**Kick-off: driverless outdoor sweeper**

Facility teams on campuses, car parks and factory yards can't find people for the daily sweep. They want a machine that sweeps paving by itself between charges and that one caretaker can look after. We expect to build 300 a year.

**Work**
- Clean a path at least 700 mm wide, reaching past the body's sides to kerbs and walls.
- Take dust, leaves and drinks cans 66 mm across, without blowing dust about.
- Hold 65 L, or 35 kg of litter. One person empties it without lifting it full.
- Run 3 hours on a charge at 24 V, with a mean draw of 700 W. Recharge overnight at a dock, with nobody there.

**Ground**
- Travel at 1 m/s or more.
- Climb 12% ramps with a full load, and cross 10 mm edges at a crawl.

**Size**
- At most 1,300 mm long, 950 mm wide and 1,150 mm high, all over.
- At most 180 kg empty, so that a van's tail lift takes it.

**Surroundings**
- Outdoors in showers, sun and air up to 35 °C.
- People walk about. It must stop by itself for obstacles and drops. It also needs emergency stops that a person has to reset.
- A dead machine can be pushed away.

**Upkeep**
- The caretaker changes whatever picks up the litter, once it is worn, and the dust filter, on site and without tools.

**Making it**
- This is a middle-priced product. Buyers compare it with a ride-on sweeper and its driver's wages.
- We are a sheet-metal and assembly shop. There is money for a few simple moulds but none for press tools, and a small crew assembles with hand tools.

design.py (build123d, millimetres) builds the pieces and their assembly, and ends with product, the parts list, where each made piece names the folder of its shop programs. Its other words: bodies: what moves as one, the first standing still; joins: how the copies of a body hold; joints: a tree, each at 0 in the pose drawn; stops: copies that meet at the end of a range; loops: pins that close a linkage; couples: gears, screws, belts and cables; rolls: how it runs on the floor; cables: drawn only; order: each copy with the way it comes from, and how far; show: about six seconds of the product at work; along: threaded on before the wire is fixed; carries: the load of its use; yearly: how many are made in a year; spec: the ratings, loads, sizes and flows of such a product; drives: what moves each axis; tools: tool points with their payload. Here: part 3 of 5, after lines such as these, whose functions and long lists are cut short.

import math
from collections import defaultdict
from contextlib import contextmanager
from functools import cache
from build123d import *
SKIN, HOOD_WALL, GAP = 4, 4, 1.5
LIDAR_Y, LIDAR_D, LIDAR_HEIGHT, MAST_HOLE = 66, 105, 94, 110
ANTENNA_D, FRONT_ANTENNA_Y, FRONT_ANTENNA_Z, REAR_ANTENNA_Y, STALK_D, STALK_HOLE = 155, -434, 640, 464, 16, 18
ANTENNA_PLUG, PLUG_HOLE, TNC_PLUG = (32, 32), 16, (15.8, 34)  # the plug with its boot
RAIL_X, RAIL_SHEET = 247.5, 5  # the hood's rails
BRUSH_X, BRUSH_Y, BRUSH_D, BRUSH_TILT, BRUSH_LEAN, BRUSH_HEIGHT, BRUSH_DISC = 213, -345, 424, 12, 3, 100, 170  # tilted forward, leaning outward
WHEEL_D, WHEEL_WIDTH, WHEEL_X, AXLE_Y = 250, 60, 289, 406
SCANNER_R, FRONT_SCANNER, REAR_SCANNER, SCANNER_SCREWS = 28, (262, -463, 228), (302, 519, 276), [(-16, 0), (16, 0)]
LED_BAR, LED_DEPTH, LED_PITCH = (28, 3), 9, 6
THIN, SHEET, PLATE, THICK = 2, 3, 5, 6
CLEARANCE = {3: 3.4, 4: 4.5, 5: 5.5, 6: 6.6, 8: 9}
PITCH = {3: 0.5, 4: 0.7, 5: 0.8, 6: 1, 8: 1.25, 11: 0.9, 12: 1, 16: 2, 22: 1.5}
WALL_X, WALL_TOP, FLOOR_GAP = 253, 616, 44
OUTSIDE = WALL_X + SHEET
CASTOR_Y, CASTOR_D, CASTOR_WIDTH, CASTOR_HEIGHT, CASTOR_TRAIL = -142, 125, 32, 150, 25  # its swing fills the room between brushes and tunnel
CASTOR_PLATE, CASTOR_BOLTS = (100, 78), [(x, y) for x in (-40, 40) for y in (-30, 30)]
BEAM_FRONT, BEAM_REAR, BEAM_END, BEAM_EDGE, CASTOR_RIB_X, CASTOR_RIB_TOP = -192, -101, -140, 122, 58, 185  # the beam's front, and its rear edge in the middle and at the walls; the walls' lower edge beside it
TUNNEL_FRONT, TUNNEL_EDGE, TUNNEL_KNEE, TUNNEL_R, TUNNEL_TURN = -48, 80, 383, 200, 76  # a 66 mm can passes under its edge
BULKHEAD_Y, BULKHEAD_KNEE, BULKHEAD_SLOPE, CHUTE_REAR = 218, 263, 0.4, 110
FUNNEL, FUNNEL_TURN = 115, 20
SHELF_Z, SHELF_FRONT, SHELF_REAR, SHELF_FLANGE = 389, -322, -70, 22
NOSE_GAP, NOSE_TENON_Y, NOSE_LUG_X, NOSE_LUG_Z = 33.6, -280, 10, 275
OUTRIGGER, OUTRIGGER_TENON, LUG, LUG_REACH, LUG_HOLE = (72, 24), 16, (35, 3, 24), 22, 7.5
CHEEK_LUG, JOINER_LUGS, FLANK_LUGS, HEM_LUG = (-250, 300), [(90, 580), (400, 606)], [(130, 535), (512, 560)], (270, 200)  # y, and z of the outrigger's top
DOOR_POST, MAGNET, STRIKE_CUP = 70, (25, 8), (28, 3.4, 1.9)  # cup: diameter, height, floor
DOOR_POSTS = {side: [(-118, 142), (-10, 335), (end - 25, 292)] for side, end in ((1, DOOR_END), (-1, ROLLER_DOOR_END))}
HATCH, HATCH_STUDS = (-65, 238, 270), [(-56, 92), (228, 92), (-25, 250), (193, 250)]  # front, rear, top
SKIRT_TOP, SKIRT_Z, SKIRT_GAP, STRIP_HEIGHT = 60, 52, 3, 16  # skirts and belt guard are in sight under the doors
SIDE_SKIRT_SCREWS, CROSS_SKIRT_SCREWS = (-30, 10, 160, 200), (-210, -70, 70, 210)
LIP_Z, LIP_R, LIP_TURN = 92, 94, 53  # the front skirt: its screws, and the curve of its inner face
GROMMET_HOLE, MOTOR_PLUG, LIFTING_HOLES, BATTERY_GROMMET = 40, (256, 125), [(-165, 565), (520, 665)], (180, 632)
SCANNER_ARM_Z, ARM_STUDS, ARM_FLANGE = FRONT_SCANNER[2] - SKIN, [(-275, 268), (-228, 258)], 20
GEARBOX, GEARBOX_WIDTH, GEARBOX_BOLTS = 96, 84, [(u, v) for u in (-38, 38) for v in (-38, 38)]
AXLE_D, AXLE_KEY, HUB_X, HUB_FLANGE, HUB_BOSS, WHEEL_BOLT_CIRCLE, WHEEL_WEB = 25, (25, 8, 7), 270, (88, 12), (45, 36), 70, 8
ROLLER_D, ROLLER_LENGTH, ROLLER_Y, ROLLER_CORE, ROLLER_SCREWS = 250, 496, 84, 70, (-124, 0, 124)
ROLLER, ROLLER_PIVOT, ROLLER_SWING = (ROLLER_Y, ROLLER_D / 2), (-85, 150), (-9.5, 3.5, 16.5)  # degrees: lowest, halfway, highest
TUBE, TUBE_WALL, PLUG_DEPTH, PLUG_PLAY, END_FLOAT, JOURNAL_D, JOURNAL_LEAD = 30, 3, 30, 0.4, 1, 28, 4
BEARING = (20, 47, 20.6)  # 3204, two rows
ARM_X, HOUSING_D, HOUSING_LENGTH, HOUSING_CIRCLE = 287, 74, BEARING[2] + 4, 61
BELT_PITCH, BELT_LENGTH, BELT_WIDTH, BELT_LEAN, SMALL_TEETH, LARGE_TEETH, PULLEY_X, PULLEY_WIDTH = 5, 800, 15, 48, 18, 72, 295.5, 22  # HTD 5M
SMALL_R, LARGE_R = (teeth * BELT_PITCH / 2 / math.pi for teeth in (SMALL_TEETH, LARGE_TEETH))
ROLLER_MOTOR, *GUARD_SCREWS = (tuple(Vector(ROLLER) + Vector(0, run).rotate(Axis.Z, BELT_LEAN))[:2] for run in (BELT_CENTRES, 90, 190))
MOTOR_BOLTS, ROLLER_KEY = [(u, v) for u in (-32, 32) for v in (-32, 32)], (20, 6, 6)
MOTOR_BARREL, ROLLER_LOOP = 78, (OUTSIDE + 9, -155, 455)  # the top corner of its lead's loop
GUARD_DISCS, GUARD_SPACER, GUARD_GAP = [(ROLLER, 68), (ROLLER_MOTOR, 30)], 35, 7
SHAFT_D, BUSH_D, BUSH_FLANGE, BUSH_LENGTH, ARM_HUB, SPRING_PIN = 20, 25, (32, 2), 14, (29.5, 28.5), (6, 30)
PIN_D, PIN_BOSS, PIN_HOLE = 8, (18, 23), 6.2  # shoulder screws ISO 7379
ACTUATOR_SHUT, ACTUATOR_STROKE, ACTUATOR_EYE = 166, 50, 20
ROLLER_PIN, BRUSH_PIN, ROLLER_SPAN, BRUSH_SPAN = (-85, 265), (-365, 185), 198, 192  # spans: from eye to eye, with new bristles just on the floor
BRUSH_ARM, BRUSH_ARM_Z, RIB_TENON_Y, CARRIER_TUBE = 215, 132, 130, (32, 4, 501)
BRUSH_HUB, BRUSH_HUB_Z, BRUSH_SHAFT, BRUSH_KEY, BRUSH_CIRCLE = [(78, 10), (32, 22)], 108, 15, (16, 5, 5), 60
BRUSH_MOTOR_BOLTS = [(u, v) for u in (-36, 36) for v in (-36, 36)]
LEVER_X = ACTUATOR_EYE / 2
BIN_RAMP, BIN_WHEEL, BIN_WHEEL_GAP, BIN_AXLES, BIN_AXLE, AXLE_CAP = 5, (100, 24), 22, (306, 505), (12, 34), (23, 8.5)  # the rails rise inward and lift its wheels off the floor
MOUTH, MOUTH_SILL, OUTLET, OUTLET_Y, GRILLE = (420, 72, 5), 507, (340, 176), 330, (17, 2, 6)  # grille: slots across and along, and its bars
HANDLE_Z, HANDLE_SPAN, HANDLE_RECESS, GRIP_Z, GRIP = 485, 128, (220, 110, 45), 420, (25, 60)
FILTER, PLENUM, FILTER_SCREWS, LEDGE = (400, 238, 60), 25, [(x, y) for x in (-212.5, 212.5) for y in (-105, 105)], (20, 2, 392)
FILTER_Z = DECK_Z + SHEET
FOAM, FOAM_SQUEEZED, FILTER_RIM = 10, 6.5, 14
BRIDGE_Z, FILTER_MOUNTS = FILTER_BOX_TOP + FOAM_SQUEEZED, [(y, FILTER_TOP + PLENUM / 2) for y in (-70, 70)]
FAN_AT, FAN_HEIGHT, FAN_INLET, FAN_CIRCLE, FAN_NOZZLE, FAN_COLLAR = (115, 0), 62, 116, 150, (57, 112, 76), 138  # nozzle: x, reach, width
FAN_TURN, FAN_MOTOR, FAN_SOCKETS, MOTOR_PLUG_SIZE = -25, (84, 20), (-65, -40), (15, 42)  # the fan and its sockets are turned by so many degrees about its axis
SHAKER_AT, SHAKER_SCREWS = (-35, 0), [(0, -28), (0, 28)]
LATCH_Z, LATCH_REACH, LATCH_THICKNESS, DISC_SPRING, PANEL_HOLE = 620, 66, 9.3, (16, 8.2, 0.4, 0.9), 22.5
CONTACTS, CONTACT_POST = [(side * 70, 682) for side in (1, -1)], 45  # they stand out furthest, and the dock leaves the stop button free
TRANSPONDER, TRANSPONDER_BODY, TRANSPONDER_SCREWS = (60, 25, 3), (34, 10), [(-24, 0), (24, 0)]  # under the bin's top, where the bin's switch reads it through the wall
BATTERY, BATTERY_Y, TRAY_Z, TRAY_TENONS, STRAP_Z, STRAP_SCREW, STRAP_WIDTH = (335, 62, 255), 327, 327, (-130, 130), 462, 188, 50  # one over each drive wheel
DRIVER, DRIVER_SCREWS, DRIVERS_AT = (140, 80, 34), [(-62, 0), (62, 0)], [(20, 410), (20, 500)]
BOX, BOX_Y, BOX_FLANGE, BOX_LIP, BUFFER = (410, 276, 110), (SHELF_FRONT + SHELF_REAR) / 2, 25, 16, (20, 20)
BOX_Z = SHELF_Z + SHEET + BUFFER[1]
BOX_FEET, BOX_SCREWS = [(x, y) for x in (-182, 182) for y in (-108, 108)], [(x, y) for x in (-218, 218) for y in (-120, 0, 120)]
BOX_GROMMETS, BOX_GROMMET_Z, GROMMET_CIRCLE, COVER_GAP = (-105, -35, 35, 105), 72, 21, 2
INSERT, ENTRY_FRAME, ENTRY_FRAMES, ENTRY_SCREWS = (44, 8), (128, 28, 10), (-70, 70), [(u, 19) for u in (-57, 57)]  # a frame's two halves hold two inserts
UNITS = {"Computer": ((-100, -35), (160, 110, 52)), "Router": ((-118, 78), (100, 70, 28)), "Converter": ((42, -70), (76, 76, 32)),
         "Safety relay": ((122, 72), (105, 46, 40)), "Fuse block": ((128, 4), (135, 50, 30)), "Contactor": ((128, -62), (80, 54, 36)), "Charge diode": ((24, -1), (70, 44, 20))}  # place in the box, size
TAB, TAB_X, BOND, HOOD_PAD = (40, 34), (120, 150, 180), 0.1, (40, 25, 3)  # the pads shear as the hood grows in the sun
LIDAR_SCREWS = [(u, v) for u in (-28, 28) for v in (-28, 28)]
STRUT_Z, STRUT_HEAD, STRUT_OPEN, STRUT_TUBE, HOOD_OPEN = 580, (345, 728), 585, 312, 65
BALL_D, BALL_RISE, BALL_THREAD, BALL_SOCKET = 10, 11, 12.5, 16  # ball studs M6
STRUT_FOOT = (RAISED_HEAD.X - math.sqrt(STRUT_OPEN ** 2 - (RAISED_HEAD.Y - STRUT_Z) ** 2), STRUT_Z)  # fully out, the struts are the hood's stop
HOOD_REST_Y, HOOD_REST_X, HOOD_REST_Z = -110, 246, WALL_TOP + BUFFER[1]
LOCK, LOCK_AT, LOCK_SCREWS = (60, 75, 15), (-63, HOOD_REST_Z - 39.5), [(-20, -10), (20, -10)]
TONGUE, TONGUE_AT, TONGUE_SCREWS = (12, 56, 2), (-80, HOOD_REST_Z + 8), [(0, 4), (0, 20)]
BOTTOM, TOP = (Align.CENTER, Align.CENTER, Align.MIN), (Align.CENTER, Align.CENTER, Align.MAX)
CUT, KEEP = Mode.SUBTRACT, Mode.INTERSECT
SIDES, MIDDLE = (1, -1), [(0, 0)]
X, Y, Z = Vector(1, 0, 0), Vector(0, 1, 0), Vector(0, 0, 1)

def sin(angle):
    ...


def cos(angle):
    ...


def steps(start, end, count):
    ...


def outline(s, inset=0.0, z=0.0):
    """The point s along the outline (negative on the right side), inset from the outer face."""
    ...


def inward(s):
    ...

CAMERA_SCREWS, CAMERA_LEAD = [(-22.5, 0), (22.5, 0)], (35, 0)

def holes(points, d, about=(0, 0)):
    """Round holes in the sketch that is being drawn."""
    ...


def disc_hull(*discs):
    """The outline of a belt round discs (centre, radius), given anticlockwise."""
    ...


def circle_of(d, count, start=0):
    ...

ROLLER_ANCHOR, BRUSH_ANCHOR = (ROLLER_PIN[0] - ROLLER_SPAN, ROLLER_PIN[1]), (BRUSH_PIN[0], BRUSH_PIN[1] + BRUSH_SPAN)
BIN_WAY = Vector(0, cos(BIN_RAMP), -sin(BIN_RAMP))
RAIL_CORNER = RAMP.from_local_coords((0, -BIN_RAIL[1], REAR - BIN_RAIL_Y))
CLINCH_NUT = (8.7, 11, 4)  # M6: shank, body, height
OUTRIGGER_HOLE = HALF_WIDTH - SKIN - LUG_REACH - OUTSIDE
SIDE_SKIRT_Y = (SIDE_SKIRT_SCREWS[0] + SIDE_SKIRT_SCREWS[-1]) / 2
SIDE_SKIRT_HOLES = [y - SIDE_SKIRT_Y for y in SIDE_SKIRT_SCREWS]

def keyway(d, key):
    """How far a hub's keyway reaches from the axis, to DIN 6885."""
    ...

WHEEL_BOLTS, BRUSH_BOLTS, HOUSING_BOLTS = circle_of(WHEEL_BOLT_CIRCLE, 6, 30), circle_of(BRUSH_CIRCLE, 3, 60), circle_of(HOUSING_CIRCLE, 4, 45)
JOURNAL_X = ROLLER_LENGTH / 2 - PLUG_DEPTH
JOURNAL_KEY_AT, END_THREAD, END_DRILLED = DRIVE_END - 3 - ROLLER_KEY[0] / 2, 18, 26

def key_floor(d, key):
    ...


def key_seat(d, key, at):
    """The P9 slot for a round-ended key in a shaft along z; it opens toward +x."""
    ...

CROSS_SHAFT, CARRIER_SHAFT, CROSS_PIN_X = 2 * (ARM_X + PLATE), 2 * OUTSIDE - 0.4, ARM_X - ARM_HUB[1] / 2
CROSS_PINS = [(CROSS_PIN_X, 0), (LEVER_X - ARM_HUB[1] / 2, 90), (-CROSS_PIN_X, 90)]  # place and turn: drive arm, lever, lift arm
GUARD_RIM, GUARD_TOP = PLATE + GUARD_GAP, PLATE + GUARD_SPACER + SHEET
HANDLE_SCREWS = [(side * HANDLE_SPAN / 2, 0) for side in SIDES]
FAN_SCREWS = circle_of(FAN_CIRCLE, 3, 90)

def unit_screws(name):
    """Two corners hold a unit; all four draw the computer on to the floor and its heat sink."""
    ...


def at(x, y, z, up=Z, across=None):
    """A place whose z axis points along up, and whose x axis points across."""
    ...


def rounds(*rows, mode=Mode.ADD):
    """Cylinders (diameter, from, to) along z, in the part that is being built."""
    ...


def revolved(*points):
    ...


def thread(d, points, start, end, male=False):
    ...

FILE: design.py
def tap(threads):
    for entry in threads:
        if not entry["male"]:
            with Locations(tuple(entry["from"][:2])):
                rounds((entry["d"], entry["from"][2], entry["to"][2]), mode=CUT)


HUB_SEAT = HUB_X - WALL_X
HUB_END = HUB_SEAT + HUB_BOSS[1]
MOTOR_FLANGE, MOTOR_SHAFT = 8, 14
PULLEY_SEAT = PULLEY_X - ARM_X
MOTOR_END, BRUSH_END = PULLEY_SEAT + PULLEY_WIDTH - 0.5, BRUSH_HUB_Z + 0.5
BRUSH_FLANGE, GEARHEAD = BRUSH_ARM_Z + PLATE, (90, 60)
CAMERA, FAN_FLOOR, SHAKER_AXIS = (90, 25, 25), 6, 32
SPACERS, FREEWHEEL = {"Guard spacer": GUARD_SPACER, "Door post": DOOR_POST}, at(-GEARBOX / 2, 0, -GEARBOX_WIDTH / 2, -X)
FAN_PLUGS = [Rot(0, 0, turn) * at(FAN_MOTOR[0] / 2, 0, FAN_HEIGHT + FAN_MOTOR[1] / 2, X) for turn in FAN_SOCKETS]
SHAKER_PLUG, PLUG_THREAD = at(-30, 0, SHAKER_AXIS, -X), (3, 12)
BATTERY_POSTS, POST_HEIGHT, POST_FUSE = [(-55, 0), (BATTERY_GROMMET[0] - BATTERY_Y - 6, 0), (45, 0)], 10, (24, 26, 32)  # plus, minus and the CAN socket; fuse: width, height, reach


def socket_threads(places):
    return [{"male": True, "d": 12, "pitch": PITCH[12], **{end: list((place * Pos(0, 0, z)).position) for end, z in zip(("from", "to"), PLUG_THREAD)}} for place in places]


THREADS = {"Travel gearmotor": thread(8, GEARBOX_BOLTS, 0, -16), "Travel output": thread(16, MIDDLE, HUB_END + 1, HUB_END + 26, True),
           "Roller motor": thread(6, MOTOR_BOLTS, 0, -MOTOR_FLANGE), "Roller rotor": thread(5, MIDDLE, MOTOR_END, MOTOR_END - 14),
           "Brush output": thread(6, MIDDLE, BRUSH_END, BRUSH_END + 18), "Ball stud": thread(6, MIDDLE, 0, -BALL_THREAD, True),
           "Fan": thread(5, FAN_SCREWS, 0, FAN_FLOOR) + socket_threads(FAN_PLUGS), "Shaker": thread(5, SHAKER_SCREWS, 0, 6) + socket_threads([SHAKER_PLUG]), "Motor plug": thread(12, MIDDLE, 0, PLUG_THREAD[1] - 2),
           "Filter post": thread(6, MIDDLE, 0, 16) + thread(6, MIDDLE, BRIDGE_Z, BRIDGE_Z + 14, True), "Entry frame": thread(4, ENTRY_SCREWS, 0, ENTRY_FRAME[2]),
           "Battery": thread(8, BATTERY_POSTS[:1], BATTERY[2] + POST_HEIGHT, BATTERY[2] - 6),
           "Bin handle": thread(6, HANDLE_SCREWS, 0, 14), "Buffer": thread(6, MIDDLE, 0, -18, True) + thread(6, MIDDLE, BUFFER[1], BUFFER[1] - 8),
           "Lidar": thread(5, LIDAR_SCREWS, 0, 10), "Scanner": thread(4, SCANNER_SCREWS, 0, 8), "Camera": thread(3, CAMERA_SCREWS, 0, 6), "Hood lock": thread(4, LOCK_SCREWS, 0, 10), "Nut M6": thread(6, MIDDLE, 0, 6),
           **{name: thread(5, MIDDLE, 0, 12) + thread(5, MIDDLE, length, length - 12) for name, length in SPACERS.items()}, "Door magnet": thread(5, MIDDLE, 0, -8, True),
           "Front antenna": thread(8, MIDDLE, 0, -14, True) + thread(11, [ANTENNA_PLUG], 14, 6, True), "Antenna plug": thread(11, MIDDLE, 0, -10),
           "Panel nut": thread(22, MIDDLE, 0, 6), "Isolator": thread(22, MIDDLE, 0, 12, True),
           **{name: thread(22, MIDDLE, -0.5, -16, True) for name in ("Stop button", "Reset button", "Key switch", "Contact post", "Sonar", "Bin switch", "Floor sensor")},
           **{name: thread(4, unit_screws(name), 0, 8) for name in UNITS}}


def make_travel_gearmotor():
    """Bevel gearbox, motor, brake and encoder in a row, with the plug on the side; z is the output's axis."""
    with BuildPart() as case:
        Box(GEARBOX, GEARBOX, GEARBOX_WIDTH, align=TOP)
        fillet(case.edges().filter_by(Axis.Z), 8)
        rounds((45.6, 0, 6))
        with Locations(at(0, 0, -GEARBOX_WIDTH / 2, X)):
            rounds((76, 40, 135), (70, 135, 164), (62, 164, 178))
        with Locations((AXLE_Y - MOTOR_PLUG[0], 0)):
            rounds((20, -GEARBOX_WIDTH / 2, 10))
        rounds((30.2, -40, 6), mode=CUT)
        with Locations(FREEWHEEL):
            rounds((12.2, 0, -8), mode=CUT)
        tap(THREADS["Travel gearmotor"])
    return case.part


def make_freewheel_lever():
    """On the gearbox's back, in reach under the bin: a quarter turn parts the wheel from gears and brake, and the robot can be pushed."""
    with BuildPart() as handle:
        rounds((12, -7.8, 16))
        with BuildSketch(Plane.XY.offset(16)):
            SlotOverall(56, 14)
        extrude(amount=10)
    return handle.part


def make_travel_output():
    with BuildPart() as shaft:
        rounds((30, -39.8, HUB_SEAT), (AXLE_D, HUB_SEAT, HUB_END - 0.5), (16, HUB_END - 0.5, HUB_END + 26))
        chamfer(shaft.edges().group_by(Axis.Z)[-1], 1)
        add(key_seat(AXLE_D, AXLE_KEY, (HUB_SEAT + HUB_END) / 2), mode=CUT)
    return shaft.part


TYRE_Z, RIM_R = WHEEL_X - HUB_X - HUB_FLANGE[1], 104


def make_tyre():
    with BuildPart() as tyre:
        with Locations((0, 0, TYRE_Z)):
            Cylinder(WHEEL_D / 2, WHEEL_WIDTH)
            fillet(tyre.edges().filter_by(GeomType.CIRCLE), 14)
            Cylinder(RIM_R, WHEEL_WIDTH, mode=CUT)
    return tyre.part


def make_wheel_rim():
    """A dished disc in two halves with a ring of screws, drawn as one solid."""
    inner, outer, bore = TYRE_Z - WHEEL_WIDTH / 2 + 2, TYRE_Z + WHEEL_WIDTH / 2 - 2, HUB_BOSS[0] / 2 + 0.1
    with BuildPart() as rim:
        add(revolved((bore, 0), (51, 0), (76, outer - 10), (RIM_R - 5, outer - 10), (RIM_R - 5, inner), (RIM_R, inner), (RIM_R, outer), (RIM_R - 5, outer), (RIM_R - 8, outer - 4),
                     (73, outer - 4), (48, WHEEL_WEB), (bore, WHEEL_WEB)))
        with PolarLocations(85, 12):
            rounds((9, outer - 4, outer))
        with Locations(WHEEL_BOLTS):
            rounds((CLEARANCE[8], 0, WHEEL_WEB), mode=CUT)
    return rim.part


CASTOR_AXLE, CASTOR_FORK = at(0, CASTOR_TRAIL, CASTOR_D / 2 - CASTOR_HEIGHT, X), (44, 2.5)


def make_castor_plate():
    with BuildPart() as plate:
        Box(*CASTOR_PLATE, 3, align=TOP)
        fillet(plate.edges().filter_by(Axis.Z), 7.5)
        rounds((58, -3, -7.5), (12, -7.5, -15.7), (18, -15.7, -18.7))  # upper race and king pin
        with Locations(CASTOR_BOLTS):
            rounds((CLEARANCE[8], 0, -3), mode=CUT)
    return plate.part


def make_castor_fork():
    width, sheet = CASTOR_FORK
    with BuildPart() as fork:
        with BuildSketch(Plane.YZ):
            add(disc_hull(((-29, -16), 3), ((CASTOR_TRAIL, CASTOR_D / 2 - CASTOR_HEIGHT), 13), ((29, -16), 3)))
        extrude(amount=width / 2 + sheet, both=True)
        with Locations((0, 0, -13 - sheet)):
            Box(width, 200, 100, align=TOP, mode=CUT)
        rounds((62, -7.7, -13))
        rounds((12.2, 0, -20), mode=CUT)
        with Locations(CASTOR_AXLE):
            Cylinder(5, width)
            rounds(*[(17, side * (width / 2 + sheet), side * (width / 2 + 9)) for side in SIDES])
    return fork.part


def make_castor_wheel():
    with BuildPart() as wheel:
        Cylinder(CASTOR_D / 2, CASTOR_WIDTH)
        fillet(wheel.edges().filter_by(GeomType.CIRCLE), 5)
        rounds(*[(CASTOR_D - 34, side * 7, side * CASTOR_WIDTH / 2) for side in SIDES], mode=CUT)
        Cylinder(11, CASTOR_FORK[0] - 0.4)
        Cylinder(5.1, CASTOR_FORK[0], mode=CUT)
    return wheel.part


def make_bin_wheel():
    d, width = BIN_WHEEL
    with BuildPart() as wheel:
        Cylinder(d / 2, width - 2)
        fillet(wheel.edges().filter_by(GeomType.CIRCLE), 5)
        rounds(*[(d - 30, side * 4, side * width) for side in SIDES], mode=CUT)
        Cylinder(12, width)
        Cylinder(BIN_AXLE[0] / 2 + 0.1, width, mode=CUT)
    return wheel.part


def make_axle_cap():
    """Dome and toothed washer are drawn as one solid."""
    with BuildPart() as cap:
        rounds((AXLE_CAP[0], 0, AXLE_CAP[1]))
        fillet(cap.edges().group_by(Axis.Z)[-1], 5)
        rounds((BIN_AXLE[0], 0, 6.5), mode=CUT)
    return cap.part


SHELL_SEAT = 25


def make_roller_half():
    """Four rows of tufts in a V; each tuft is drawn as a cone."""
    count, tip = 20, 11
    with BuildPart() as half:
        Cylinder(ROLLER_CORE / 2, ROLLER_LENGTH)
        with Locations([Rot(0, 0, 45 * row - 75.5 + 32 * abs(z) / ROLLER_LENGTH) * at(ROLLER_CORE / 2 - 2, 0, z, X) for row in range(4)
                        for z in (ROLLER_LENGTH * ((k + 0.5) / count - 0.5) for k in range(count))]):
            Cone(4, tip, math.sqrt(ROLLER_D ** 2 / 4 - tip ** 2) - ROLLER_CORE / 2 + 2, align=BOTTOM)
        split(bisect_by=Plane.YZ.offset(0.5))
        Box(TUBE, TUBE + 0.3, ROLLER_LENGTH, mode=CUT)
        with Locations([at(0, 0, z, X) for z in ROLLER_SCREWS]):
            rounds((CLEARANCE[6], 0, SHELL_SEAT), (16, SHELL_SEAT, ROLLER_CORE / 2), mode=CUT)
    return half.part


def make_roller_motor():
    with BuildPart() as motor:
        Box(80, 80, MOTOR_FLANGE, align=TOP)
        fillet(motor.edges().filter_by(Axis.Z), 6)
        rounds((40, 0, 2), (MOTOR_BARREL, -MOTOR_FLANGE, -118), (66, -118, -135))
        rounds((17.2, 2, -40), mode=CUT)
        tap(THREADS["Roller motor"])
    return motor.part


def make_roller_rotor():
    with BuildPart() as shaft:
        rounds((17, -39.8, PULLEY_SEAT), (MOTOR_SHAFT, PULLEY_SEAT, MOTOR_END))
        add(key_seat(MOTOR_SHAFT, BRUSH_KEY, PULLEY_SEAT + PULLEY_WIDTH / 2), mode=CUT)
        tap(THREADS["Roller rotor"])
    return shaft.part


PITCH_LINE, BELT_BACK = 0.57, 1.2


def pulley(teeth, pitch_r, bore, key, hub_length=0):
    with BuildPart() as part:
        with BuildSketch():
            Circle(pitch_r - PITCH_LINE)
            with PolarLocations(pitch_r - PITCH_LINE - 0.65, teeth):
                Circle(1.5, mode=CUT)
        extrude(amount=PULLEY_WIDTH)
        rounds((2 * pitch_r + 5, 0, 2), (2 * pitch_r + 5, PULLEY_WIDTH - 2, PULLEY_WIDTH))
        if hub_length:
            rounds((bore + 8, 0, -hub_length))
            with PolarLocations(pitch_r * 0.6, 6):
                rounds((24, 0, PULLEY_WIDTH), mode=CUT)
        Cylinder(bore / 2, 3 * PULLEY_WIDTH, mode=CUT)
        Box(keyway(bore, key), key[1], 3 * PULLEY_WIDTH, align=(Align.MIN, Align.CENTER, Align.CENTER), mode=CUT)
    return part.part


def make_small_pulley():
    return pulley(SMALL_TEETH, SMALL_R, MOTOR_SHAFT, BRUSH_KEY)


def make_large_pulley():
    return pulley(LARGE_TEETH, LARGE_R, BEARING[0], ROLLER_KEY, PULLEY_SEAT)


def make_belt():
    """Its teeth are left off."""
    with BuildPart() as belt:
        with BuildSketch(Plane.YZ):
            for rise, mode in ((BELT_BACK, Mode.ADD), (-PITCH_LINE, CUT)):
                add(disc_hull((ROLLER, LARGE_R + rise), (ROLLER_MOTOR, SMALL_R + rise)), mode=mode)
        extrude(amount=BELT_WIDTH / 2, both=True)
    return belt.part


def eye(d, width):
    with Locations(at(0, 0, 0, X)):
        Cylinder(d / 2, width)
        Cylinder(PIN_D / 2 + 0.05, width, mode=CUT)


ROD_LENGTH, ACTUATOR_TUBE, ACTUATOR_MOTOR = 121, ACTUATOR_SHUT - 19, (31, 112)  # motor: offset, end


def make_actuator():
    """A motor beside a screw in a tube; the origin is its rear eye."""
    offset, end = ACTUATOR_MOTOR
    with BuildPart() as actuator:
        with BuildSketch(Plane.XY.offset(14)):
            with Locations((0, offset / 2)):
                SlotCenterToCenter(offset, 32, rotation=90)
        extrude(amount=26)
        Box(ACTUATOR_EYE - 0.2, 18, 14, align=BOTTOM)
        rounds((28, 40, ACTUATOR_TUBE))
        with Locations((0, offset)):
            rounds((31, 40, end))
        rounds((16.2, ACTUATOR_SHUT - ROD_LENGTH, ACTUATOR_TUBE), mode=CUT)
        eye(18, ACTUATOR_EYE - 0.2)
    return actuator.part


def make_actuator_rod():
    with BuildPart() as rod:
        rounds((16, -ROD_LENGTH, -1))
        eye(18, ACTUATOR_EYE - 0.2)
    return rod.part


def make_side_brush():
    """Bristles stapled into a disc with a ribbed rim, and trimmed flat; they are drawn as one fluted cone."""
    ribs, disc = 120, BRUSH_HEIGHT - 4

    def ring(r, depth, z):
        return Wire.make_polygon([Vector(r - depth * (k % 2), 0, z).rotate(Axis.Z, 180 * k / ribs) for k in range(2 * ribs)])

    with BuildPart() as brush:
        add(Solid.make_loft([ring(BRUSH_D / 2, 2.5, 0), ring(BRUSH_DISC / 2 - 2, 1.2, BRUSH_HEIGHT)], ruled=True))
        Cone(BRUSH_D / 2 - 36, BRUSH_DISC / 2 - 24, disc, align=BOTTOM, mode=CUT)
        with Locations((0, 0, disc)):
            Cone(BRUSH_DISC / 2 + 6, BRUSH_DISC / 2 - 6, BRUSH_HUB_Z - disc, align=BOTTOM)
        with Locations((0, 0, BRUSH_HEIGHT + 1)), PolarLocations(BRUSH_DISC / 2, 30):
            Box(24, 8, BRUSH_HUB_Z - BRUSH_HEIGHT, align=BOTTOM, mode=CUT)
        rounds((34, disc, BRUSH_HUB_Z), mode=CUT)
        with Locations(BRUSH_BOLTS):
            rounds((CLEARANCE[6], disc, BRUSH_HUB_Z), mode=CUT)
    return brush.part


def make_brush_gearmotor():
    size, height = GEARHEAD
    with BuildPart() as motor:
        with Locations((0, 0, BRUSH_FLANGE)):
            Box(size, size, height, align=BOTTOM)
            fillet(motor.edges().filter_by(Axis.Z), 9)
            rounds((40, 0, -4), (57, height, 146), (50, 146, 158))
            rounds((20.2, -4, 30), mode=CUT)
            with Locations(BRUSH_MOTOR_BOLTS):
                rounds((CLEARANCE[6], 0, height), mode=CUT)
    return motor.part


def make_brush_output():
    seat = BRUSH_HUB_Z + BRUSH_HUB[1][1]
    with BuildPart() as shaft:
        rounds((BRUSH_SHAFT, BRUSH_END, seat), (20, seat, BRUSH_FLANGE + 29.8))
        add(key_seat(BRUSH_SHAFT, BRUSH_KEY, (BRUSH_HUB_Z + seat) / 2), mode=CUT)
        tap(THREADS["Brush output"])
    return shaft.part


def make_filter():
    """Two square metres of pleated polyester in a moulded frame; the air passes the pleats, which are drawn solid."""
    length, width, height = FILTER
    rim, pleats = FILTER_RIM, 80
    zigzag = [(x, height - 4 if k % 2 else 2) for k, x in enumerate(steps(rim - length / 2 - 1, length / 2 - rim + 1, 2 * pleats))]
    with BuildPart() as panel:
        Box(*FILTER, align=BOTTOM)
        Box(length - 2 * rim, width - 2 * rim, height, align=BOTTOM, mode=CUT)
        with BuildSketch(Plane.XZ):
            Polygon(*[(x + 0.5, z) for x, z in zigzag[:1]], *[(x, z - 1.9) for x, z in zigzag[1:-1]], zigzag[-1], *[(x, z + 3.9) for x, z in zigzag[::-1]], align=None)
        extrude(amount=width / 2 - rim + 1, both=True)
    return panel.part


def make_fan():
    x, reach, width = FAN_NOZZLE
    with BuildPart() as fan:
        rounds((190, 0, FAN_HEIGHT), (FAN_MOTOR[0], FAN_HEIGHT, FAN_HEIGHT + FAN_MOTOR[1]))
        with Locations(FAN_PLUGS):
            rounds((12, -2, PLUG_THREAD[1]))
        with Locations(at(x, 0, FAN_HEIGHT / 2, -Y)):
            Box(width - 1, FAN_HEIGHT - FAN_FLOOR, reach, align=BOTTOM)
            Box(width - 5, FAN_HEIGHT - 2 * FAN_FLOOR, reach, align=BOTTOM, mode=CUT)
            with Locations((0, 0, reach)), GridLocations(9, 0, 7, 1):  # finger guard
                Box(1.5, FAN_HEIGHT - FAN_FLOOR, 3, align=TOP)
        rounds((184, FAN_FLOOR, FAN_HEIGHT - 3), (FAN_INLET, 0, FAN_FLOOR), (12.2, FAN_HEIGHT - 3, FAN_HEIGHT + 15), mode=CUT)
        tap(THREADS["Fan"])
    return fan.part


def make_impeller():
    with BuildPart() as wheel:
        with BuildSketch(Plane.XY.offset(FAN_FLOOR + 2)):
            with PolarLocations(57, 9):
                Rectangle(40, 1.5, rotation=55)
        extrude(amount=FAN_HEIGHT - 14)
        rounds((144, FAN_FLOOR + 2, FAN_FLOOR + 4))
        rounds((FAN_INLET - 4, FAN_FLOOR + 2, FAN_FLOOR + 4), mode=CUT)
        rounds((144, FAN_HEIGHT - 8, FAN_HEIGHT - 6), (12, FAN_HEIGHT - 8, FAN_HEIGHT + 14.8))
    return wheel.part


def make_shaker():
    with BuildPart() as shaker:
        Box(40, 72, 6, align=BOTTOM)
        Box(40, 24, SHAKER_AXIS - 15, align=BOTTOM)
        with Locations(at(0, 0, SHAKER_AXIS, X)):
            Cylinder(21, 60)
            rounds((6.2, 10, 30), mode=CUT)
        with Locations(SHAKER_PLUG):
            rounds((12, 0, PLUG_THREAD[1]))
        tap(THREADS["Shaker"])
    return shaker.part


def make_shaker_weight():
    """An unbalance of 1 g m, which gives 100 N."""
    with BuildPart() as weight:
        rounds((6, 10.2, 46))
        with Locations((0, -9)):
            rounds((36, 32, 46))
    return weight.part


def make_motor_plug():
    d, length = MOTOR_PLUG_SIZE
    with BuildPart() as plug:
        rounds((d, 0, length))
        chamfer(plug.edges().group_by(Axis.Z)[-1], 3)
        tap(THREADS["Motor plug"])
    return plug.part


def make_filter_post():
    with BuildPart() as post:
        add(hex_socket(10, BRIDGE_Z, BRIDGE_Z))
        rounds((6, BRIDGE_Z, BRIDGE_Z + 14))
        chamfer(post.edges().group_by(Axis.Z)[-1], 0.6)
        tap(THREADS["Filter post"])
    return post.part


def make_bin_handle():
    with BuildPart() as handle:
        with BuildSketch(Plane.XZ):
            RectangleRounded(HANDLE_SPAN + 20, 2 * HANDLE_RECESS[2], 14)
            RectangleRounded(HANDLE_SPAN - 20, 2 * HANDLE_RECESS[2] - 16, 8, mode=CUT)
        extrude(amount=10, both=True)
        split(bisect_by=Plane.XY)
        tap(THREADS["Bin handle"])
    return handle.part


def make_battery():
    with BuildPart() as battery:
        Box(*BATTERY, align=BOTTOM)
        fillet(battery.edges().filter_by(Axis.Z), 10)
        fillet(battery.edges().filter_by(Axis.Y).group_by(Axis.Z)[-1], 4)
        with Locations(BATTERY_POSTS):
            rounds((20, BATTERY[2], BATTERY[2] + POST_HEIGHT))
        tap(THREADS["Battery"])
    return battery.part


def make_post_fuse():
    """A short bar on the battery's plus post carries the fuse, under a cap that also covers the lead's lug."""
    width, height, reach = POST_FUSE
    with BuildPart() as fuse:
        with Locations((-reach, 0, 0)):
            Box(width, width, height, align=BOTTOM)
        fillet(fuse.edges().filter_by(Axis.Z), 3)
        with BuildSketch():
            with Locations((-reach / 2, 0)):
                SlotCenterToCenter(reach, 20)
            Circle(CLEARANCE[8] / 2, mode=CUT)
        extrude(amount=SHEET)
    return fuse.part


def make_battery_pad():
    with BuildPart() as pad:
        Box(BATTERY[0] - 20, STRAP_WIDTH, FOAM, align=TOP)
    return pad.part


def make_motor_driver():
    length, width, height = DRIVER
    with BuildPart() as driver:
        Box(length, width, SHEET, align=BOTTOM)
        Box(length - 34, width, height, align=BOTTOM)
        with Locations((0, 0, height)), GridLocations(0, 10, 1, 7):
            Box(length, 6, 10, align=TOP, mode=CUT)
        with Locations(DRIVER_SCREWS):
            rounds((CLEARANCE[4], 0, SHEET), mode=CUT)
    return driver.part


def sockets(name):
    count = UNITS[name][1][0] // 15
    return [(14 * (k - (count - 1) / 2), v) for k in range(count) for v in (-10, 10)]


def make_unit(name):
    """A cased unit with two rows of sockets on its top."""
    length, width, height = UNITS[name][1]
    with BuildPart() as unit:
        Box(length, width, height, align=BOTTOM)
        fillet(unit.edges().filter_by(Axis.Z), 3)
        with Locations((0, 0, height)), Locations(sockets(name)):
            Box(11, 14, 0.5, align=TOP, mode=CUT)
        tap(THREADS[name])
    return unit.part


def make_buffer():
    with BuildPart() as buffer:
        rounds((BUFFER[0], 0, BUFFER[1]), (6, 0, -18))
        tap(THREADS["Buffer"])
    return buffer.part


def make_wall_grommet():
    with BuildPart() as grommet:
        rounds((GROMMET_HOLE + 5, 0, 2.2), (GROMMET_HOLE, 0, -SHEET), (GROMMET_HOLE + 5, -SHEET, -SHEET - 2.2))
        Cylinder(GROMMET_HOLE / 2 - 4, 20, mode=CUT)
    return grommet.part


CABLE_SEATS = [(0, 0), *circle_of(GROMMET_CIRCLE, 6)]


def make_box_grommet():
    """Every seat is slit open, so a lead is laid in with its plugs on; the frame squeezes the slits shut. The lips that close round thinner leads are left off."""
    d, thickness = INSERT
    with BuildPart() as grommet:
        with BuildSketch():
            Circle(d / 2)
            holes(CABLE_SEATS, 9.2)
            with PolarLocations(GROMMET_CIRCLE / 2, 6):
                Rectangle(d / 2, 0.3, align=(Align.MIN, Align.CENTER), mode=CUT)
            Rectangle(GROMMET_CIRCLE / 2, 0.3, align=(Align.MIN, Align.CENTER), mode=CUT)
        extrude(amount=thickness)
    return grommet.part


def make_entry_frame():
    """One half; it is screwed on from inside the box."""
    with BuildPart() as half:
        Box(*ENTRY_FRAME, align=(Align.CENTER, Align.MIN, Align.MIN))
        fillet(half.edges().filter_by(Axis.Z).group_by(Axis.Y)[-1], 4)
        with Locations([(y - ENTRY_FRAMES[1], 0) for y in BOX_GROMMETS[2:]]):
            rounds((INSERT[0] - 0.6, 0, INSERT[1] - 0.8), (GROMMET_HOLE, 0, ENTRY_FRAME[2]), mode=CUT)
        tap(THREADS["Entry frame"])
    return half.part


def make_panel_unit(collar, height, depth, socket=0):
    """A collar on an M22 barrel, for a 22.5 hole."""
    with BuildPart() as unit:
        rounds((collar, 0, height), (22, 0, -16), (20, -16, -depth))
        chamfer(unit.edges().group_by(Axis.Z)[-1], 1)
        if socket:
            rounds((socket + 0.2, height, -2), mode=CUT)
    return unit.part


def make_stop_head():
    with BuildPart() as head:
        rounds((16, 3, 20), (40, 20, 39))
        fillet(head.edges().group_by(Axis.Z)[-1], 9)
    return head.part


def make_reset_head():
    with BuildPart() as head:
        rounds((16, 2, 13))
        fillet(head.edges().group_by(Axis.Z)[-1], 1)
    return head.part


def make_contact_post():
    with BuildPart() as post:
        add(make_panel_unit(34, CONTACT_POST - 5, 28))
        rounds((8, -28, CONTACT_POST), mode=CUT)
    return post.part


def make_charging_contact():
    with BuildPart() as contact:
        rounds((8, -30, CONTACT_POST - 5), (26, CONTACT_POST - 5, CONTACT_POST))
        chamfer(contact.edges().group_by(Axis.Z)[-1], 1)
    return contact.part


def make_switch_key():
    with BuildPart() as key:
        rounds((12, -1.8, 17))
        with Locations((0, 0, 17)):
            Box(4, 20, 20, align=BOTTOM)
        fillet(key.edges().filter_by(Axis.X).group_by(Axis.Z)[-1], 8)
    return key.part


def make_isolator():
    with BuildPart() as switch:
        rounds((50, -SHEET, -44), (22, -SHEET, 12))
        with GridLocations(26, 0, 2, 1):
            rounds((10, -44, -54))
        rounds((12.2, 12, -2), (18.4, 3.2, -2), mode=CUT)
    return switch.part


def make_isolator_key():
    """A bayonet pin keeps it in the switch."""
    with BuildPart() as key:
        add(make_switch_key())
        with Locations((0, 0, 1.5)):
            Cylinder(1.5, 17, rotation=(90, 0, 0))
    return key.part


def make_hood_lock():
    """A safety switch whose solenoid locks the tongue in its slot while the drives have power."""
    with BuildPart() as lock:
        Box(*LOCK, align=BOTTOM)
        with BuildSketch(Plane.YZ.offset(LOCK_AT[0] - TONGUE_AT[0])):
            with Locations((LOCK[1] / 2, WALL_X - RAIL_X + TONGUE[2] / 2)):
                Polygon((0, -4.5), (0, 4.5), (-4, 2), (-22, 2), (-22, -2), (-4, -2), align=None)
        extrude(amount=TONGUE[0] / 2 + 4, both=True, mode=CUT)
        tap(THREADS["Hood lock"])
    return lock.part


def make_bin_transponder():
    """The coded partner of the bin's switch. It is read through the face on which its two lugs lie."""
    with BuildPart() as transponder:
        with BuildSketch():
            RectangleRounded(*TRANSPONDER[:2], 4)
            holes(TRANSPONDER_SCREWS, CLEARANCE[4])
        extrude(amount=TRANSPONDER[2])
        Box(TRANSPONDER_BODY[0], TRANSPONDER[1], TRANSPONDER_BODY[1], align=BOTTOM)
    return transponder.part


def make_lock_tongue():
    with BuildPart() as tongue:
        with BuildSketch():
            RectangleRounded(*TONGUE[:2], 3)
            holes(TONGUE_SCREWS, CLEARANCE[4])
            with Locations((0, 9 - TONGUE[1] / 2)):
                RectangleRounded(6, 8, 1, mode=CUT)
        extrude(amount=TONGUE[2])
    return tongue.part


STRUT_SPAN = math.dist(STRUT_FOOT, STRUT_HEAD)
STRUT_GUIDE = STRUT_OPEN - STRUT_TUBE + 20


def ball_socket(z):
    """It opens toward -x. With its wire clip drawn, it lifts off its ball; the clip is left off."""
    with Locations(at(0, 0, z, X)):
        rounds((BALL_SOCKET, -0.3 * BALL_D, 0.7 * BALL_D))
        Sphere(BALL_D / 2 + 0.1, mode=CUT)


def make_ball_stud():
    with BuildPart() as stud:
        add(hex_socket(8, 4, 4))
        rounds((6, 0, -BALL_THREAD), (5.4, 0, BALL_RISE))
        with Locations((0, 0, BALL_RISE)):
            Sphere(BALL_D / 2)
    return stud.part


def make_strut_rod():
    with BuildPart() as rod:
        rounds((8, 6, STRUT_GUIDE), (14, STRUT_GUIDE, STRUT_GUIDE + 10))
        ball_socket(0)
    return rod.part


def make_strut_tube():
    with BuildPart() as tube:
        rounds((18, STRUT_SPAN - STRUT_TUBE, STRUT_SPAN - 20), (9, STRUT_SPAN - 20, STRUT_SPAN - 6))
        rounds((8.2, 0, STRUT_SPAN - 30), (14.2, STRUT_SPAN - STRUT_TUBE + 20, STRUT_SPAN - 30), mode=CUT)
        ball_socket(STRUT_SPAN)
    return tube.part


def make_lidar():
    """Base, window band, and a cap with fine ribs round its top."""
    with BuildPart() as lidar:
        rounds((LIDAR_D, 0, 26), (LIDAR_D - 2, 26, 76), (LIDAR_D, 76, LIDAR_HEIGHT))
        fillet(lidar.edges().group_by(Axis.Z)[-1], 4)
        with Locations((0, 0, LIDAR_HEIGHT)), PolarLocations(LIDAR_D / 2, 48):
            Box(10, 3, 7, align=TOP, mode=CUT)
        tap(THREADS["Lidar"])
    return lidar.part


SCANNER_FOOT, SCANNER_BASE, SCANNER_HEIGHT = 3, 25, 38


def make_scanner():
    """A foot ring, a tapered window with a round lower edge, and a cap that stands proud of it."""
    with BuildPart() as scanner:
        with Locations((0, 0, SCANNER_FOOT)):
            Cone(SCANNER_R - 4, SCANNER_R - 2, SCANNER_BASE - SCANNER_FOOT, align=BOTTOM)
        fillet(scanner.edges().group_by(Axis.Z)[0], 2)
        rounds((2 * SCANNER_R - 3, 0, SCANNER_FOOT - 1), (2 * SCANNER_R - 14, 0, SCANNER_FOOT), (2 * SCANNER_R, SCANNER_BASE, SCANNER_HEIGHT))
        fillet(scanner.edges().group_by(Axis.Z)[-1], 1)
        tap(THREADS["Scanner"])
    return scanner.part


def make_camera():
    """Two imagers, a projector and a colour lens behind one glass, and a row of vents above and below."""
    with BuildPart() as camera:
        with BuildSketch():
            SlotOverall(*CAMERA[:2])
        extrude(amount=CAMERA[2])
        fillet(camera.edges().group_by(Axis.Z)[-1], 2)
        with BuildSketch(Plane.XY.offset(CAMERA[2])):
            SlotOverall(CAMERA[0] - 6, CAMERA[1] - 6)
        extrude(amount=-0.5, mode=CUT)
        with Locations((0, 0, CAMERA[2])), Locations([(x, 0) for x in (-32, -17, 4, 32)]):
            Cylinder(5, 1.5, align=TOP, mode=CUT)
        with Locations((0, 0, CAMERA[2] / 2)), GridLocations(8, CAMERA[1], 8, 2):
            Box(4, 3, 12, mode=CUT)
        tap(THREADS["Camera"])
    return camera.part


def dome(rim_z, height):
    """The radome of an antenna, with a round rim."""
    r, edge = ANTENNA_D / 2, 4
    shoulder = (r - edge + edge * cos(45), rim_z + edge + edge * sin(45))
    with BuildPart() as part:
        with BuildSketch(Plane.XZ):
            with BuildLine():
                Spline(shoulder, (ANTENNA_D * 0.3, rim_z + height * 0.76), (0, rim_z + height), tangents=((-1, 1), (-1, 0)))
                Polyline((0, rim_z + height), (0, rim_z), (r - edge, rim_z))
                ThreePointArc((r - edge, rim_z), (r, rim_z + edge), shoulder)
            make_face()
        revolve(axis=Axis.Z)
    return part.part


def make_front_antenna():
    with BuildPart() as antenna:
        add(revolved((0, 0), (STALK_D / 2, 0), (STALK_D / 2, 8), (28, 11), (48, 38), (ANTENNA_D / 2 - 6, 42), (0, 42)))
        add(dome(42, 29))
        rounds((8, 0, -14))
        with Locations(ANTENNA_PLUG):
            rounds((14, 14, 42), (11, 6, 14))
    return antenna.part

def make_rear_antenna():
    with BuildPart() as antenna:
        add(dome(0, 22))
        rounds((PLUG_HOLE - 3, 0, -16))
    return antenna.part


def make_antenna_plug():
    """A TNC plug in a boot, which fills its hole in the hood."""
    with BuildPart() as plug:
        rounds((TNC_PLUG[0], 0, -TNC_PLUG[1]))
        chamfer(plug.edges().group_by(Axis.Z)[0], 3)
        tap(THREADS["Antenna plug"])
    return plug.part


def make_led_bar(length, width=LED_BAR[0]):
    """Fine grooves part its face into segments."""
    with BuildPart() as bar:
        Box(width, length, LED_BAR[1], align=(Align.CENTER, Align.MIN, Align.MIN))
        with Locations([(0, y, LED_BAR[1]) for y in range(LED_PITCH, length - 1, LED_PITCH)]):
            Box(width, 1, 0.6, align=TOP, mode=CUT)
    return bar.part


def make_hood_pad():
    with BuildPart() as pad:
        Box(*HOOD_PAD, align=BOTTOM)
    return pad.part


def make_door_magnet():
    with BuildPart() as magnet:
        rounds((MAGNET[0], 0, MAGNET[1]), (5, 0, -8))
        chamfer(magnet.edges().group_by(Axis.Z)[-1], 0.8)
    return magnet.part


def make_strike_cup():
    """Its rim centres the door on the magnet."""
    d, height, floor = STRIKE_CUP
    with BuildPart() as cup:
        rounds((d, 0, height))
        rounds((MAGNET[0] + 0.4, floor, height), mode=CUT)
    return cup.part


def make_detent_pin():
    """It stands upright on its shoulder. The sprung ball under the hub that keeps it from jumping is drawn sunk, and the pull ring fast."""
    d, grip = SPRING_PIN
    with BuildPart() as detent:
        rounds((d - 0.1, 10, -grip - 7), (10, 0, 2))
        chamfer(detent.edges().group_by(Axis.Z)[0], 1)
        with Locations(at(0, 0, 19, Y)):
            Torus(11.75, 0.75)
    return detent.part


# ---------------------------------------------------------------- standard parts
HEADS = {"Cap screw": {3: (5.5, 3), 4: (7, 4), 5: (8.5, 5), 6: (10, 6), 8: (13, 8)}, "Button screw": {4: (7.6, 2.2), 5: (9.5, 2.75), 6: (10.5, 3.3), 8: (14, 4.4)}, "Tapping screw": {4.2: (8, 3.5)}}
STANDARDS = {"Cap screw": "ISO4762 M", "Button screw": "ISO7380 M", "Tapping screw": "TAPPING "}


def hex_socket(across_flats, top, depth):
    with BuildPart() as socket:
        with BuildSketch(Plane.XY.offset(top)):
            RegularPolygon(across_flats / 2, 6, major_radius=False)
        extrude(amount=-depth)
    return socket.part


def make_screw(kind, d, length):
    head, height = HEADS[kind][d]
    with BuildPart() as screw:
        rounds((head, 0, height), (d, 0, -length))
        fillet(screw.edges().group_by(Axis.Z)[-1], d / 10 if kind == "Cap screw" else height * 0.8)
        chamfer(screw.edges().group_by(Axis.Z)[0], d / 10)
        add(hex_socket(d * (0.8 if kind == "Cap screw" else 0.6), height, height * 0.55), mode=CUT)
    return screw.part


def make_shoulder_screw(length):
    with BuildPart() as screw:
        rounds((13, length, length + 5.5), (PIN_D, 0, length), (6, 0, -11))
        add(hex_socket(4, length + 5.5, 3.3), mode=CUT)
    return screw.part


def make_nut(d, across_flats, height, insert=0.0):
    with BuildPart() as nut:
        add(hex_socket(across_flats, height, height))
        if insert:
            rounds((across_flats * 0.9, height, height + insert))
        rounds((d, 0, height + insert), mode=CUT)
    return nut.part


def make_stud(d, length):
    with BuildPart() as stud:
        rounds((d, 0, length))
        chamfer(stud.edges().group_by(Axis.Z)[-1], d / 10)
    return stud.part


def make_ring(bore, outside, thickness):
    with BuildPart() as ring:
        rounds((outside, 0, thickness))
        rounds((bore, 0, thickness), mode=CUT)
    return ring.part


def make_disc_spring():
    """DIN 2093 C 16, drawn at its free height."""
    outside, inside, sheet, height = DISC_SPRING
    with BuildPart() as disc:
        with BuildSketch(Plane.XZ) as section:
            Polygon((outside / 2, 0), (outside / 2, sheet), (inside / 2, height), (inside / 2, height - sheet), align=None)
            fillet(section.vertices(), 0.05)
        revolve(axis=Axis.Z)
    return disc.part


def make_spacer(name):
    with BuildPart() as spacer:
        add(hex_socket(8, SPACERS[name], SPACERS[name]))
        tap(THREADS[name])
    return spacer.part


def make_knurled_nut():
    with BuildPart() as nut:
        rounds((12, 0, 7.8), (24, 7.8, 13.8))
        rounds((6, 0, 13.8), mode=CUT)
    return nut.part


def make_clinch_nut():
    shank, body, height = CLINCH_NUT
    with BuildPart() as nut:
        rounds((shank, 0, -0.9), (body, 0, height))
        rounds((6, -0.9, height), mode=CUT)
    return nut.part


def make_key(length, width, height):
    with BuildPart() as key:
        with BuildSketch():
            SlotOverall(length, width)
        extrude(amount=height)
    return key.part


# ---------------------------------------------------------------- places, joins and order of assembly
# Every screw that ends in a tapped hole is set with medium thread-locker.
PLACES, BODIES, JOINS, BENCHES, SCREWS, STUDS = defaultdict(list), defaultdict(list), [], [[]], {}, {}
HERE, FLIP = Location(), Rot(180, 0, 0)


def copy_of(piece, place, body="frame", **joins):
    PLACES[piece].append(place)
    name = f"{piece}-{len(PLACES[piece])}"
    BODIES[body].append(name)
    for kind, others in joins.items():
        JOINS.extend([name, other, kind] for other in ([others] if isinstance(others, str) else others))
    return name


def step(names, way=None, travel=40, **more):
    BENCHES[-1].append({"put": names, **({"from": [round(v, 5) for v in way], "travel": travel} if way and BENCHES[-1] else {}), **more})
    return names


def axis_of(place):
    return place.z_axis.direction


def put(piece, place=HERE, way=None, travel=40, body="frame", **joins):
    """A copy as the next step. It comes in along its own z, unless another way is given."""
    return step([copy_of(piece, place, body, **joins)], way or axis_of(place), travel)[0]


def put_unit(parts, place, way, travel):
    """The parts {piece: body} of one bought unit."""
    return step([copy_of(piece, place, body) for piece, body in parts.items()], way, travel)


@contextmanager
def group(name, way=None, travel=40, **more):
    """What is built aside, and then put on as one."""
    BENCHES.append([])
    yield
    built = BENCHES.pop()
    BENCHES[-1].append({"group": name, "steps": built})
    step(["@" + name], way, travel, **more)


def screws(kind, d, length, place, points=MIDDLE, body="frame", washer=None, way_out=None):
    """Screws whose heads, or washers, bear on a place's xy plane. Inside a box they need a whole way out."""
    name = f"{kind} {'M' * (d != 4.2)}{d}x{length}"
    SCREWS[name] = (kind, d, length)
    spots = [place * Pos(*point) for point in points]
    if washer:
        step([copy_of(washer, spot, body) for spot in spots], axis_of(place), 10)
    names = [copy_of(name, spot * Pos(0, 0, WASHERS[washer][2] if washer else 0), body) for spot in spots]
    return step(names, path=way_out) if way_out else step(names, axis_of(place), length + 2)


def studs(d, length, place, points, sheet):
    """Clinch studs, pressed in before the sheet is welded; their heads are flush with a place's xy plane."""
    name = f"Stud M{d}x{length}"
    STUDS[name] = (d, length)
    step([copy_of(name, place * Pos(*point), press=sheet) for point in points], -axis_of(place), length + 2)


def lock_nuts(d, place, points=MIDDLE, body="frame", travel=14):
    step([copy_of(f"Lock nut M{d}", place * Pos(*point), body) for point in points], axis_of(place), travel)


def from_below(place):
    """The same place upside down; its points are mirrored in y."""
    return place * FLIP


def flipped(points):
    return [(x, -y) for x, y in points]


def sideways(side, x, y, z):
    return at(side * x, y, z, X * side, Y * side)


def put_key(key, shaft_d, shaft_place, z, body, shaft):
    return put("Key {1}x{2}x{0}".format(*key), shaft_place * at(key_floor(shaft_d, key), 0, z, X, Z), travel=10, body=body, press=shaft)


WASHERS = {"Washer M6": (6.4, 12, 1.6), "Washer M16": (17, 30, 3), "Large washer M5": (5.3, 15, 1), "Large washer M6": (6.4, 18, 1.6), "Large washer M8": (8.4, 24, 2)}
HAND = {1: "left", -1: "right"}
NOSE_LUG = at(*outline(NOSE_LUG_X, SKIN + BOND, NOSE_LUG_Z), Z, inward(NOSE_LUG_X))
FILTER_AT, BOX_AT, STRAP_SCREWS = Pos(0, OUTLET_Y, FILTER_Z), Pos(0, BOX_Y, BOX_Z), [(side * STRAP_SCREW, 0) for side in SIDES]


def on_wall(side, x, points):
    """A place on the plane x that looks outward, and points (y, z) as it sees them."""
    return sideways(side, x, 0, 0), [(side * y, z) for y, z in points]


def pocket_level(side, scanner, rise):
    """A flat piece of a scanner's pocket is turned over for the right side."""
    return Pos(0, 0, scanner[2] + rise) * Rot(0, 90 - 90 * side, 0)


def stud_wall(side, **joins):
    plate = put("Side wall" if side > 0 else "Hatch wall", Pos(side * (WALL_X + SHEET / 2) - SHEET / 2, 0, 0), **joins)
    if side > 0:
        studs(5, 16, sideways(side, WALL_X, SIDE_SKIRT_Y, SKIRT_Z), [(u, 0) for u in SIDE_SKIRT_HOLES], plate)
    else:
        studs(6, 16, *on_wall(side, WALL_X, HATCH_STUDS), plate)
    studs(6, 16, sideways(side, WALL_X, BATTERY_Y, STRAP_Z), STRAP_SCREWS, plate)
    studs(5, 12, *on_wall(side, WALL_X, DOOR_POSTS[side]), plate)
    studs(5, 16, *on_wall(side, WALL_X, ARM_STUDS), plate)
    for place in DRIVERS_AT:
        studs(4, 12, sideways(side, WALL_X, *place), DRIVER_SCREWS, plate)
    return plate


def weld_frame():
    """The members' tenons go into the right wall's slots, and the left wall closes over them."""
    right = stud_wall(-1)
    with group("bulkhead", X, 40):
        bulkhead = put("Bulkhead", weld=right)
        for side in SIDES:
            forward = Vector(side * sin(FUNNEL_TURN), -cos(FUNNEL_TURN))
            put("Chute cheek", at(side * (MOUTH[0] + THIN) / 2, CHUTE_REAR - THIN / 2 * sin(FUNNEL_TURN), MOUTH_SILL, forward.cross(Z), forward), -Y, weld=bulkhead)
    with group("tunnel", X, 2 * WALL_X):
        tunnel = put("Tunnel", weld=[right, bulkhead])
        studs(5, 16, at(0, TUNNEL_FRONT, LIP_Z, -Y), [(x, 0) for x in CROSS_SKIRT_SCREWS], tunnel)
    beam = put("Castor beam", way=X, weld=right)
    for side in SIDES:
        put("Castor rib", Pos(side * (CASTOR_RIB_X + PLATE / 2), 0, 0), -Z, 120, weld=[beam, tunnel])
    members = [bulkhead, tunnel, beam, put("Belly pan", way=X, weld=right)]
    with group("deck", X, 40):
        members.append(put("Deck", weld=[right, bulkhead]))
        studs(6, 16, FILTER_AT * Pos(0, 0, -SHEET), FILTER_SCREWS, members[-1])
        put("Baffle", way=-Z, weld=members[-1])
    with group("shelf", X, 40):
        members.append(put("Shelf", weld=right))
        step([copy_of("Clinch nut M6", from_below(Pos(x, BOX_Y + y, SHELF_Z)), press=members[-1]) for x, y in BOX_FEET], -Z, 10)
        brackets = [put("Nose bracket", Pos(side * (NOSE_GAP + SHEET) / 2 - SHEET / 2, 0, 0), -Z, 70, weld=members[-1]) for side in SIDES]
        put("Outrigger", NOSE_LUG * Pos(LUG_REACH, OUTRIGGER_HOLE, -THICK) * Rot(0, 0, -90), weld=brackets)
    with group("left wall", X, 40):
        walls = {-1: right, 1: stud_wall(1, weld=members)}
    for side in SIDES:
        put("Bin rail", at(side * WALL_X, RAIL_CORNER.Y, RAIL_CORNER.Z, BIN_WAY * side, X * -side), -X * side, weld=walls[side])
        put("Pin boss", sideways(side, RAIL_X + RAIL_SHEET, *STRUT_FOOT), weld=walls[side])
        put("Rear pocket plate", pocket_level(side, REAR_SCANNER, -SHEET / 2), X * side, weld=walls[side])
        put("Battery tray", at(side * OUTSIDE, BATTERY_Y, TRAY_Z, Z, X * side), X * side, weld=walls[side])
        for name, lugs in (("Outrigger", [*FLANK_LUGS, HEM_LUG]), ("Short outrigger", [CHEEK_LUG, *JOINER_LUGS])):
            for y, z in lugs:
                put(name, at(side * OUTSIDE, y, z - THICK, Z, X * side), X * side, weld=walls[side])
        put("Outrigger", at(side * (HOOD_REST_X + OUTRIGGER_HOLE), HOOD_REST_Y, WALL_TOP - THICK, Z, X * -side), weld=walls[side])
    return walls


ROLLER_AT, PIVOT_AT, GUARD_AT = at(0, *ROLLER, X), at(0, *ROLLER_PIVOT, X), at(ARM_X, 0, 0, X)
MOTOR_AT = at(ARM_X, *ROLLER_MOTOR, X) * Rot(0, 0, BELT_LEAN)
ACTUATOR_AT = {"roller": at(0, *ROLLER_ANCHOR, Y, -X), "brush": at(0, *BRUSH_ANCHOR, -Z)}
LIFTS = {"roller": (ROLLER_SPAN, ROLLER_ANCHOR, ROLLER_PIN, "swing"), "brush": (BRUSH_SPAN, BRUSH_ANCHOR, BRUSH_PIN, "carrier")}


def fit_actuator(name, **way_in):
    """Its rod is pinned to a lever, and its rear eye to an anchor that slides in the nose brackets' slots."""
    span, anchor, point, arm = LIFTS[name]
    step([copy_of("Actuator", ACTUATOR_AT[name], f"{name} actuator"), copy_of("Actuator rod", ACTUATOR_AT[name] * Pos(0, 0, span), f"{name} actuator rod")], **way_in)
    step([copy_of("Shoulder screw 8x20", at(LEVER_X, *point, -X), arm)], path=[[-50, 0, 0], [0, -480, 0]])
    step([copy_of("Nut M6", at(LEVER_X + PLATE, *point, X), arm)], path=[[25, 0, 0], [0, -480, 0]])
    put("Shoulder screw 8x40", at(20, *anchor, -X), travel=54, body=f"{name} actuator")
    put("Large washer M6", at(20, *anchor, X), travel=14, body=f"{name} actuator")
    put("Nut M6", at(20 + WASHERS["Large washer M6"][2], *anchor, X), travel=12, body=f"{name} actuator")


def build_arm(side, name, journal_name):
    """A swing arm with its hub, bearing and journal."""
    arm = put(name, Pos(side * (ARM_X + PLATE / 2) - PLATE / 2, 0, 0), body="swing")
    hub_copy = put("Arm hub", sideways(side, ARM_X - ARM_HUB[1], *ROLLER_PIVOT) * Rot(0, 0, 45 - 45 * side), -X * side, body="swing", weld=arm)
    with group(f"{HAND[side]} bearing", -X * side, 30):
        put("Bearing housing", sideways(side, ARM_X - HOUSING_LENGTH, *ROLLER), body="swing")
        seat = sideways(side, ARM_X - BEARING[2], *ROLLER)
        step([copy_of("Bearing outer ring", seat, "swing"), copy_of("Bearing inner ring", seat, "roller")], X * side, 25)  # a push fit; each ring is clamped against a shoulder
    screws("Button screw", 5, 16, sideways(side, ARM_X + PLATE, *ROLLER), HOUSING_BOLTS, "swing")
    return hub_copy, put(journal_name, sideways(side, JOURNAL_X, *ROLLER), -X * side, 60, "roller")


def fit_roller_drive(walls):
    for side in SIDES:
        put("Pivot bush", sideways(side, OUTSIDE + BUSH_FLANGE[1], *ROLLER_PIVOT) * FLIP, X * side, 20, press=walls[side])
    with group("roller lever", path=[[0, 0, 50], [0, -100, 0], [150, 0, 0], [0, -300, 0]]):
        plate = put("Roller lever", Pos(LEVER_X, 0, 0), body="swing")
        lever_hub = put("Arm hub", PIVOT_AT * Pos(0, 0, LEVER_X - ARM_HUB[1]) * Rot(0, 0, CROSS_PINS[1][1]), -X, body="swing", weld=plate)
    shaft = put("Cross shaft", PIVOT_AT, travel=CROSS_SHAFT, body="swing")
    with group("drive arm", X, 180):
        arm_hub, journal_copy = build_arm(1, "Drive arm", "Drive journal")
        rotor = put_unit({"Roller motor": "swing", "Roller rotor": "roller motor"}, MOTOR_AT, -X, 45)[1]
        screws("Cap screw", 6, 12, MOTOR_AT * Pos(0, 0, PLATE), MOTOR_BOLTS, "swing")
        step([copy_of("Guard spacer", GUARD_AT * Pos(*place, PLATE), "swing") for place in GUARD_SCREWS], X, 10)
        screws("Cap screw", 5, 12, from_below(GUARD_AT), flipped(GUARD_SCREWS), "swing")
    for (x, turn), hub_copy, path in zip(CROSS_PINS, (arm_hub, lever_hub), ([[0, -34, 0], [0, 0, 50], [0, -420, 0]], [[0, 0, 34], [0, -420, 0]])):
        place = PIVOT_AT * Pos(0, 0, x) * Rot(0, 0, turn) * at(-SPRING_PIN[1] / 2, 0, 0, X)
        step([copy_of("Spring pin", place, "swing", press=[shaft, hub_copy])], path=path)
    put_key(ROLLER_KEY, BEARING[0], ROLLER_AT, JOURNAL_X + JOURNAL_KEY_AT, "roller", journal_copy)
    put("Large pulley", ROLLER_AT * Pos(0, 0, PULLEY_X), body="roller")
    screws("Button screw", 8, 16, ROLLER_AT * Pos(0, 0, PULLEY_X + PULLEY_WIDTH), body="roller", washer="Large washer M8")
    put_key(BRUSH_KEY, MOTOR_SHAFT, MOTOR_AT, PULLEY_SEAT + PULLEY_WIDTH / 2, "roller motor", rotor)
    put("Small pulley", MOTOR_AT * Pos(0, 0, PULLEY_SEAT), body="roller motor")
    screws("Cap screw", 5, 12, MOTOR_AT * Pos(0, 0, PULLEY_SEAT + PULLEY_WIDTH), body="roller motor", washer="Large washer M5")
    step([copy_of("Belt", Pos(PULLEY_X + PULLEY_WIDTH / 2, 0, 0), "swing")], in_place="wound")  # it is slipped over the pulleys with the motor slid back
    put("Belt guard", GUARD_AT, body="swing")
    screws("Button screw", 5, 10, GUARD_AT * Pos(0, 0, GUARD_TOP), GUARD_SCREWS, "swing")
    fit_actuator("roller", path=[[0, -25, 0], [0, 0, -50], [0, -300, 0]])


def fit_side_skirt(side, x):
    face = sideways(side, x, SIDE_SKIRT_Y, SKIRT_Z)
    put("Side skirt", face, X * side, 14)
    put("Side strip", face * Pos(0, 0, SHEET), X * side, 11)
    lock_nuts(5, face * Pos(0, 0, SHEET + THIN), [(u, 0) for u in SIDE_SKIRT_HOLES])


def fit_skirts():
    fit_side_skirt(1, OUTSIDE)
    face = at(0, BULKHEAD_Y, SKIRT_Z, -Y)
    put("Cross skirt", face, -Z, 90)
    put("Cross strip", face * Pos(0, 0, SHEET), -Z, 90)
    screws("Button screw", 5, 10, from_below(face * Pos(0, 0, -THIN)), [(x, 0) for x in CROSS_SKIRT_SCREWS])
    face = at(0, TUNNEL_FRONT - THIN - SHEET, LIP_Z, -Y)
    put("Front skirt", way=-Y, travel=60)
    put("Front strip", face, travel=14)
    lock_nuts(5, face * Pos(0, 0, THIN), [(x, 0) for x in CROSS_SKIRT_SCREWS])
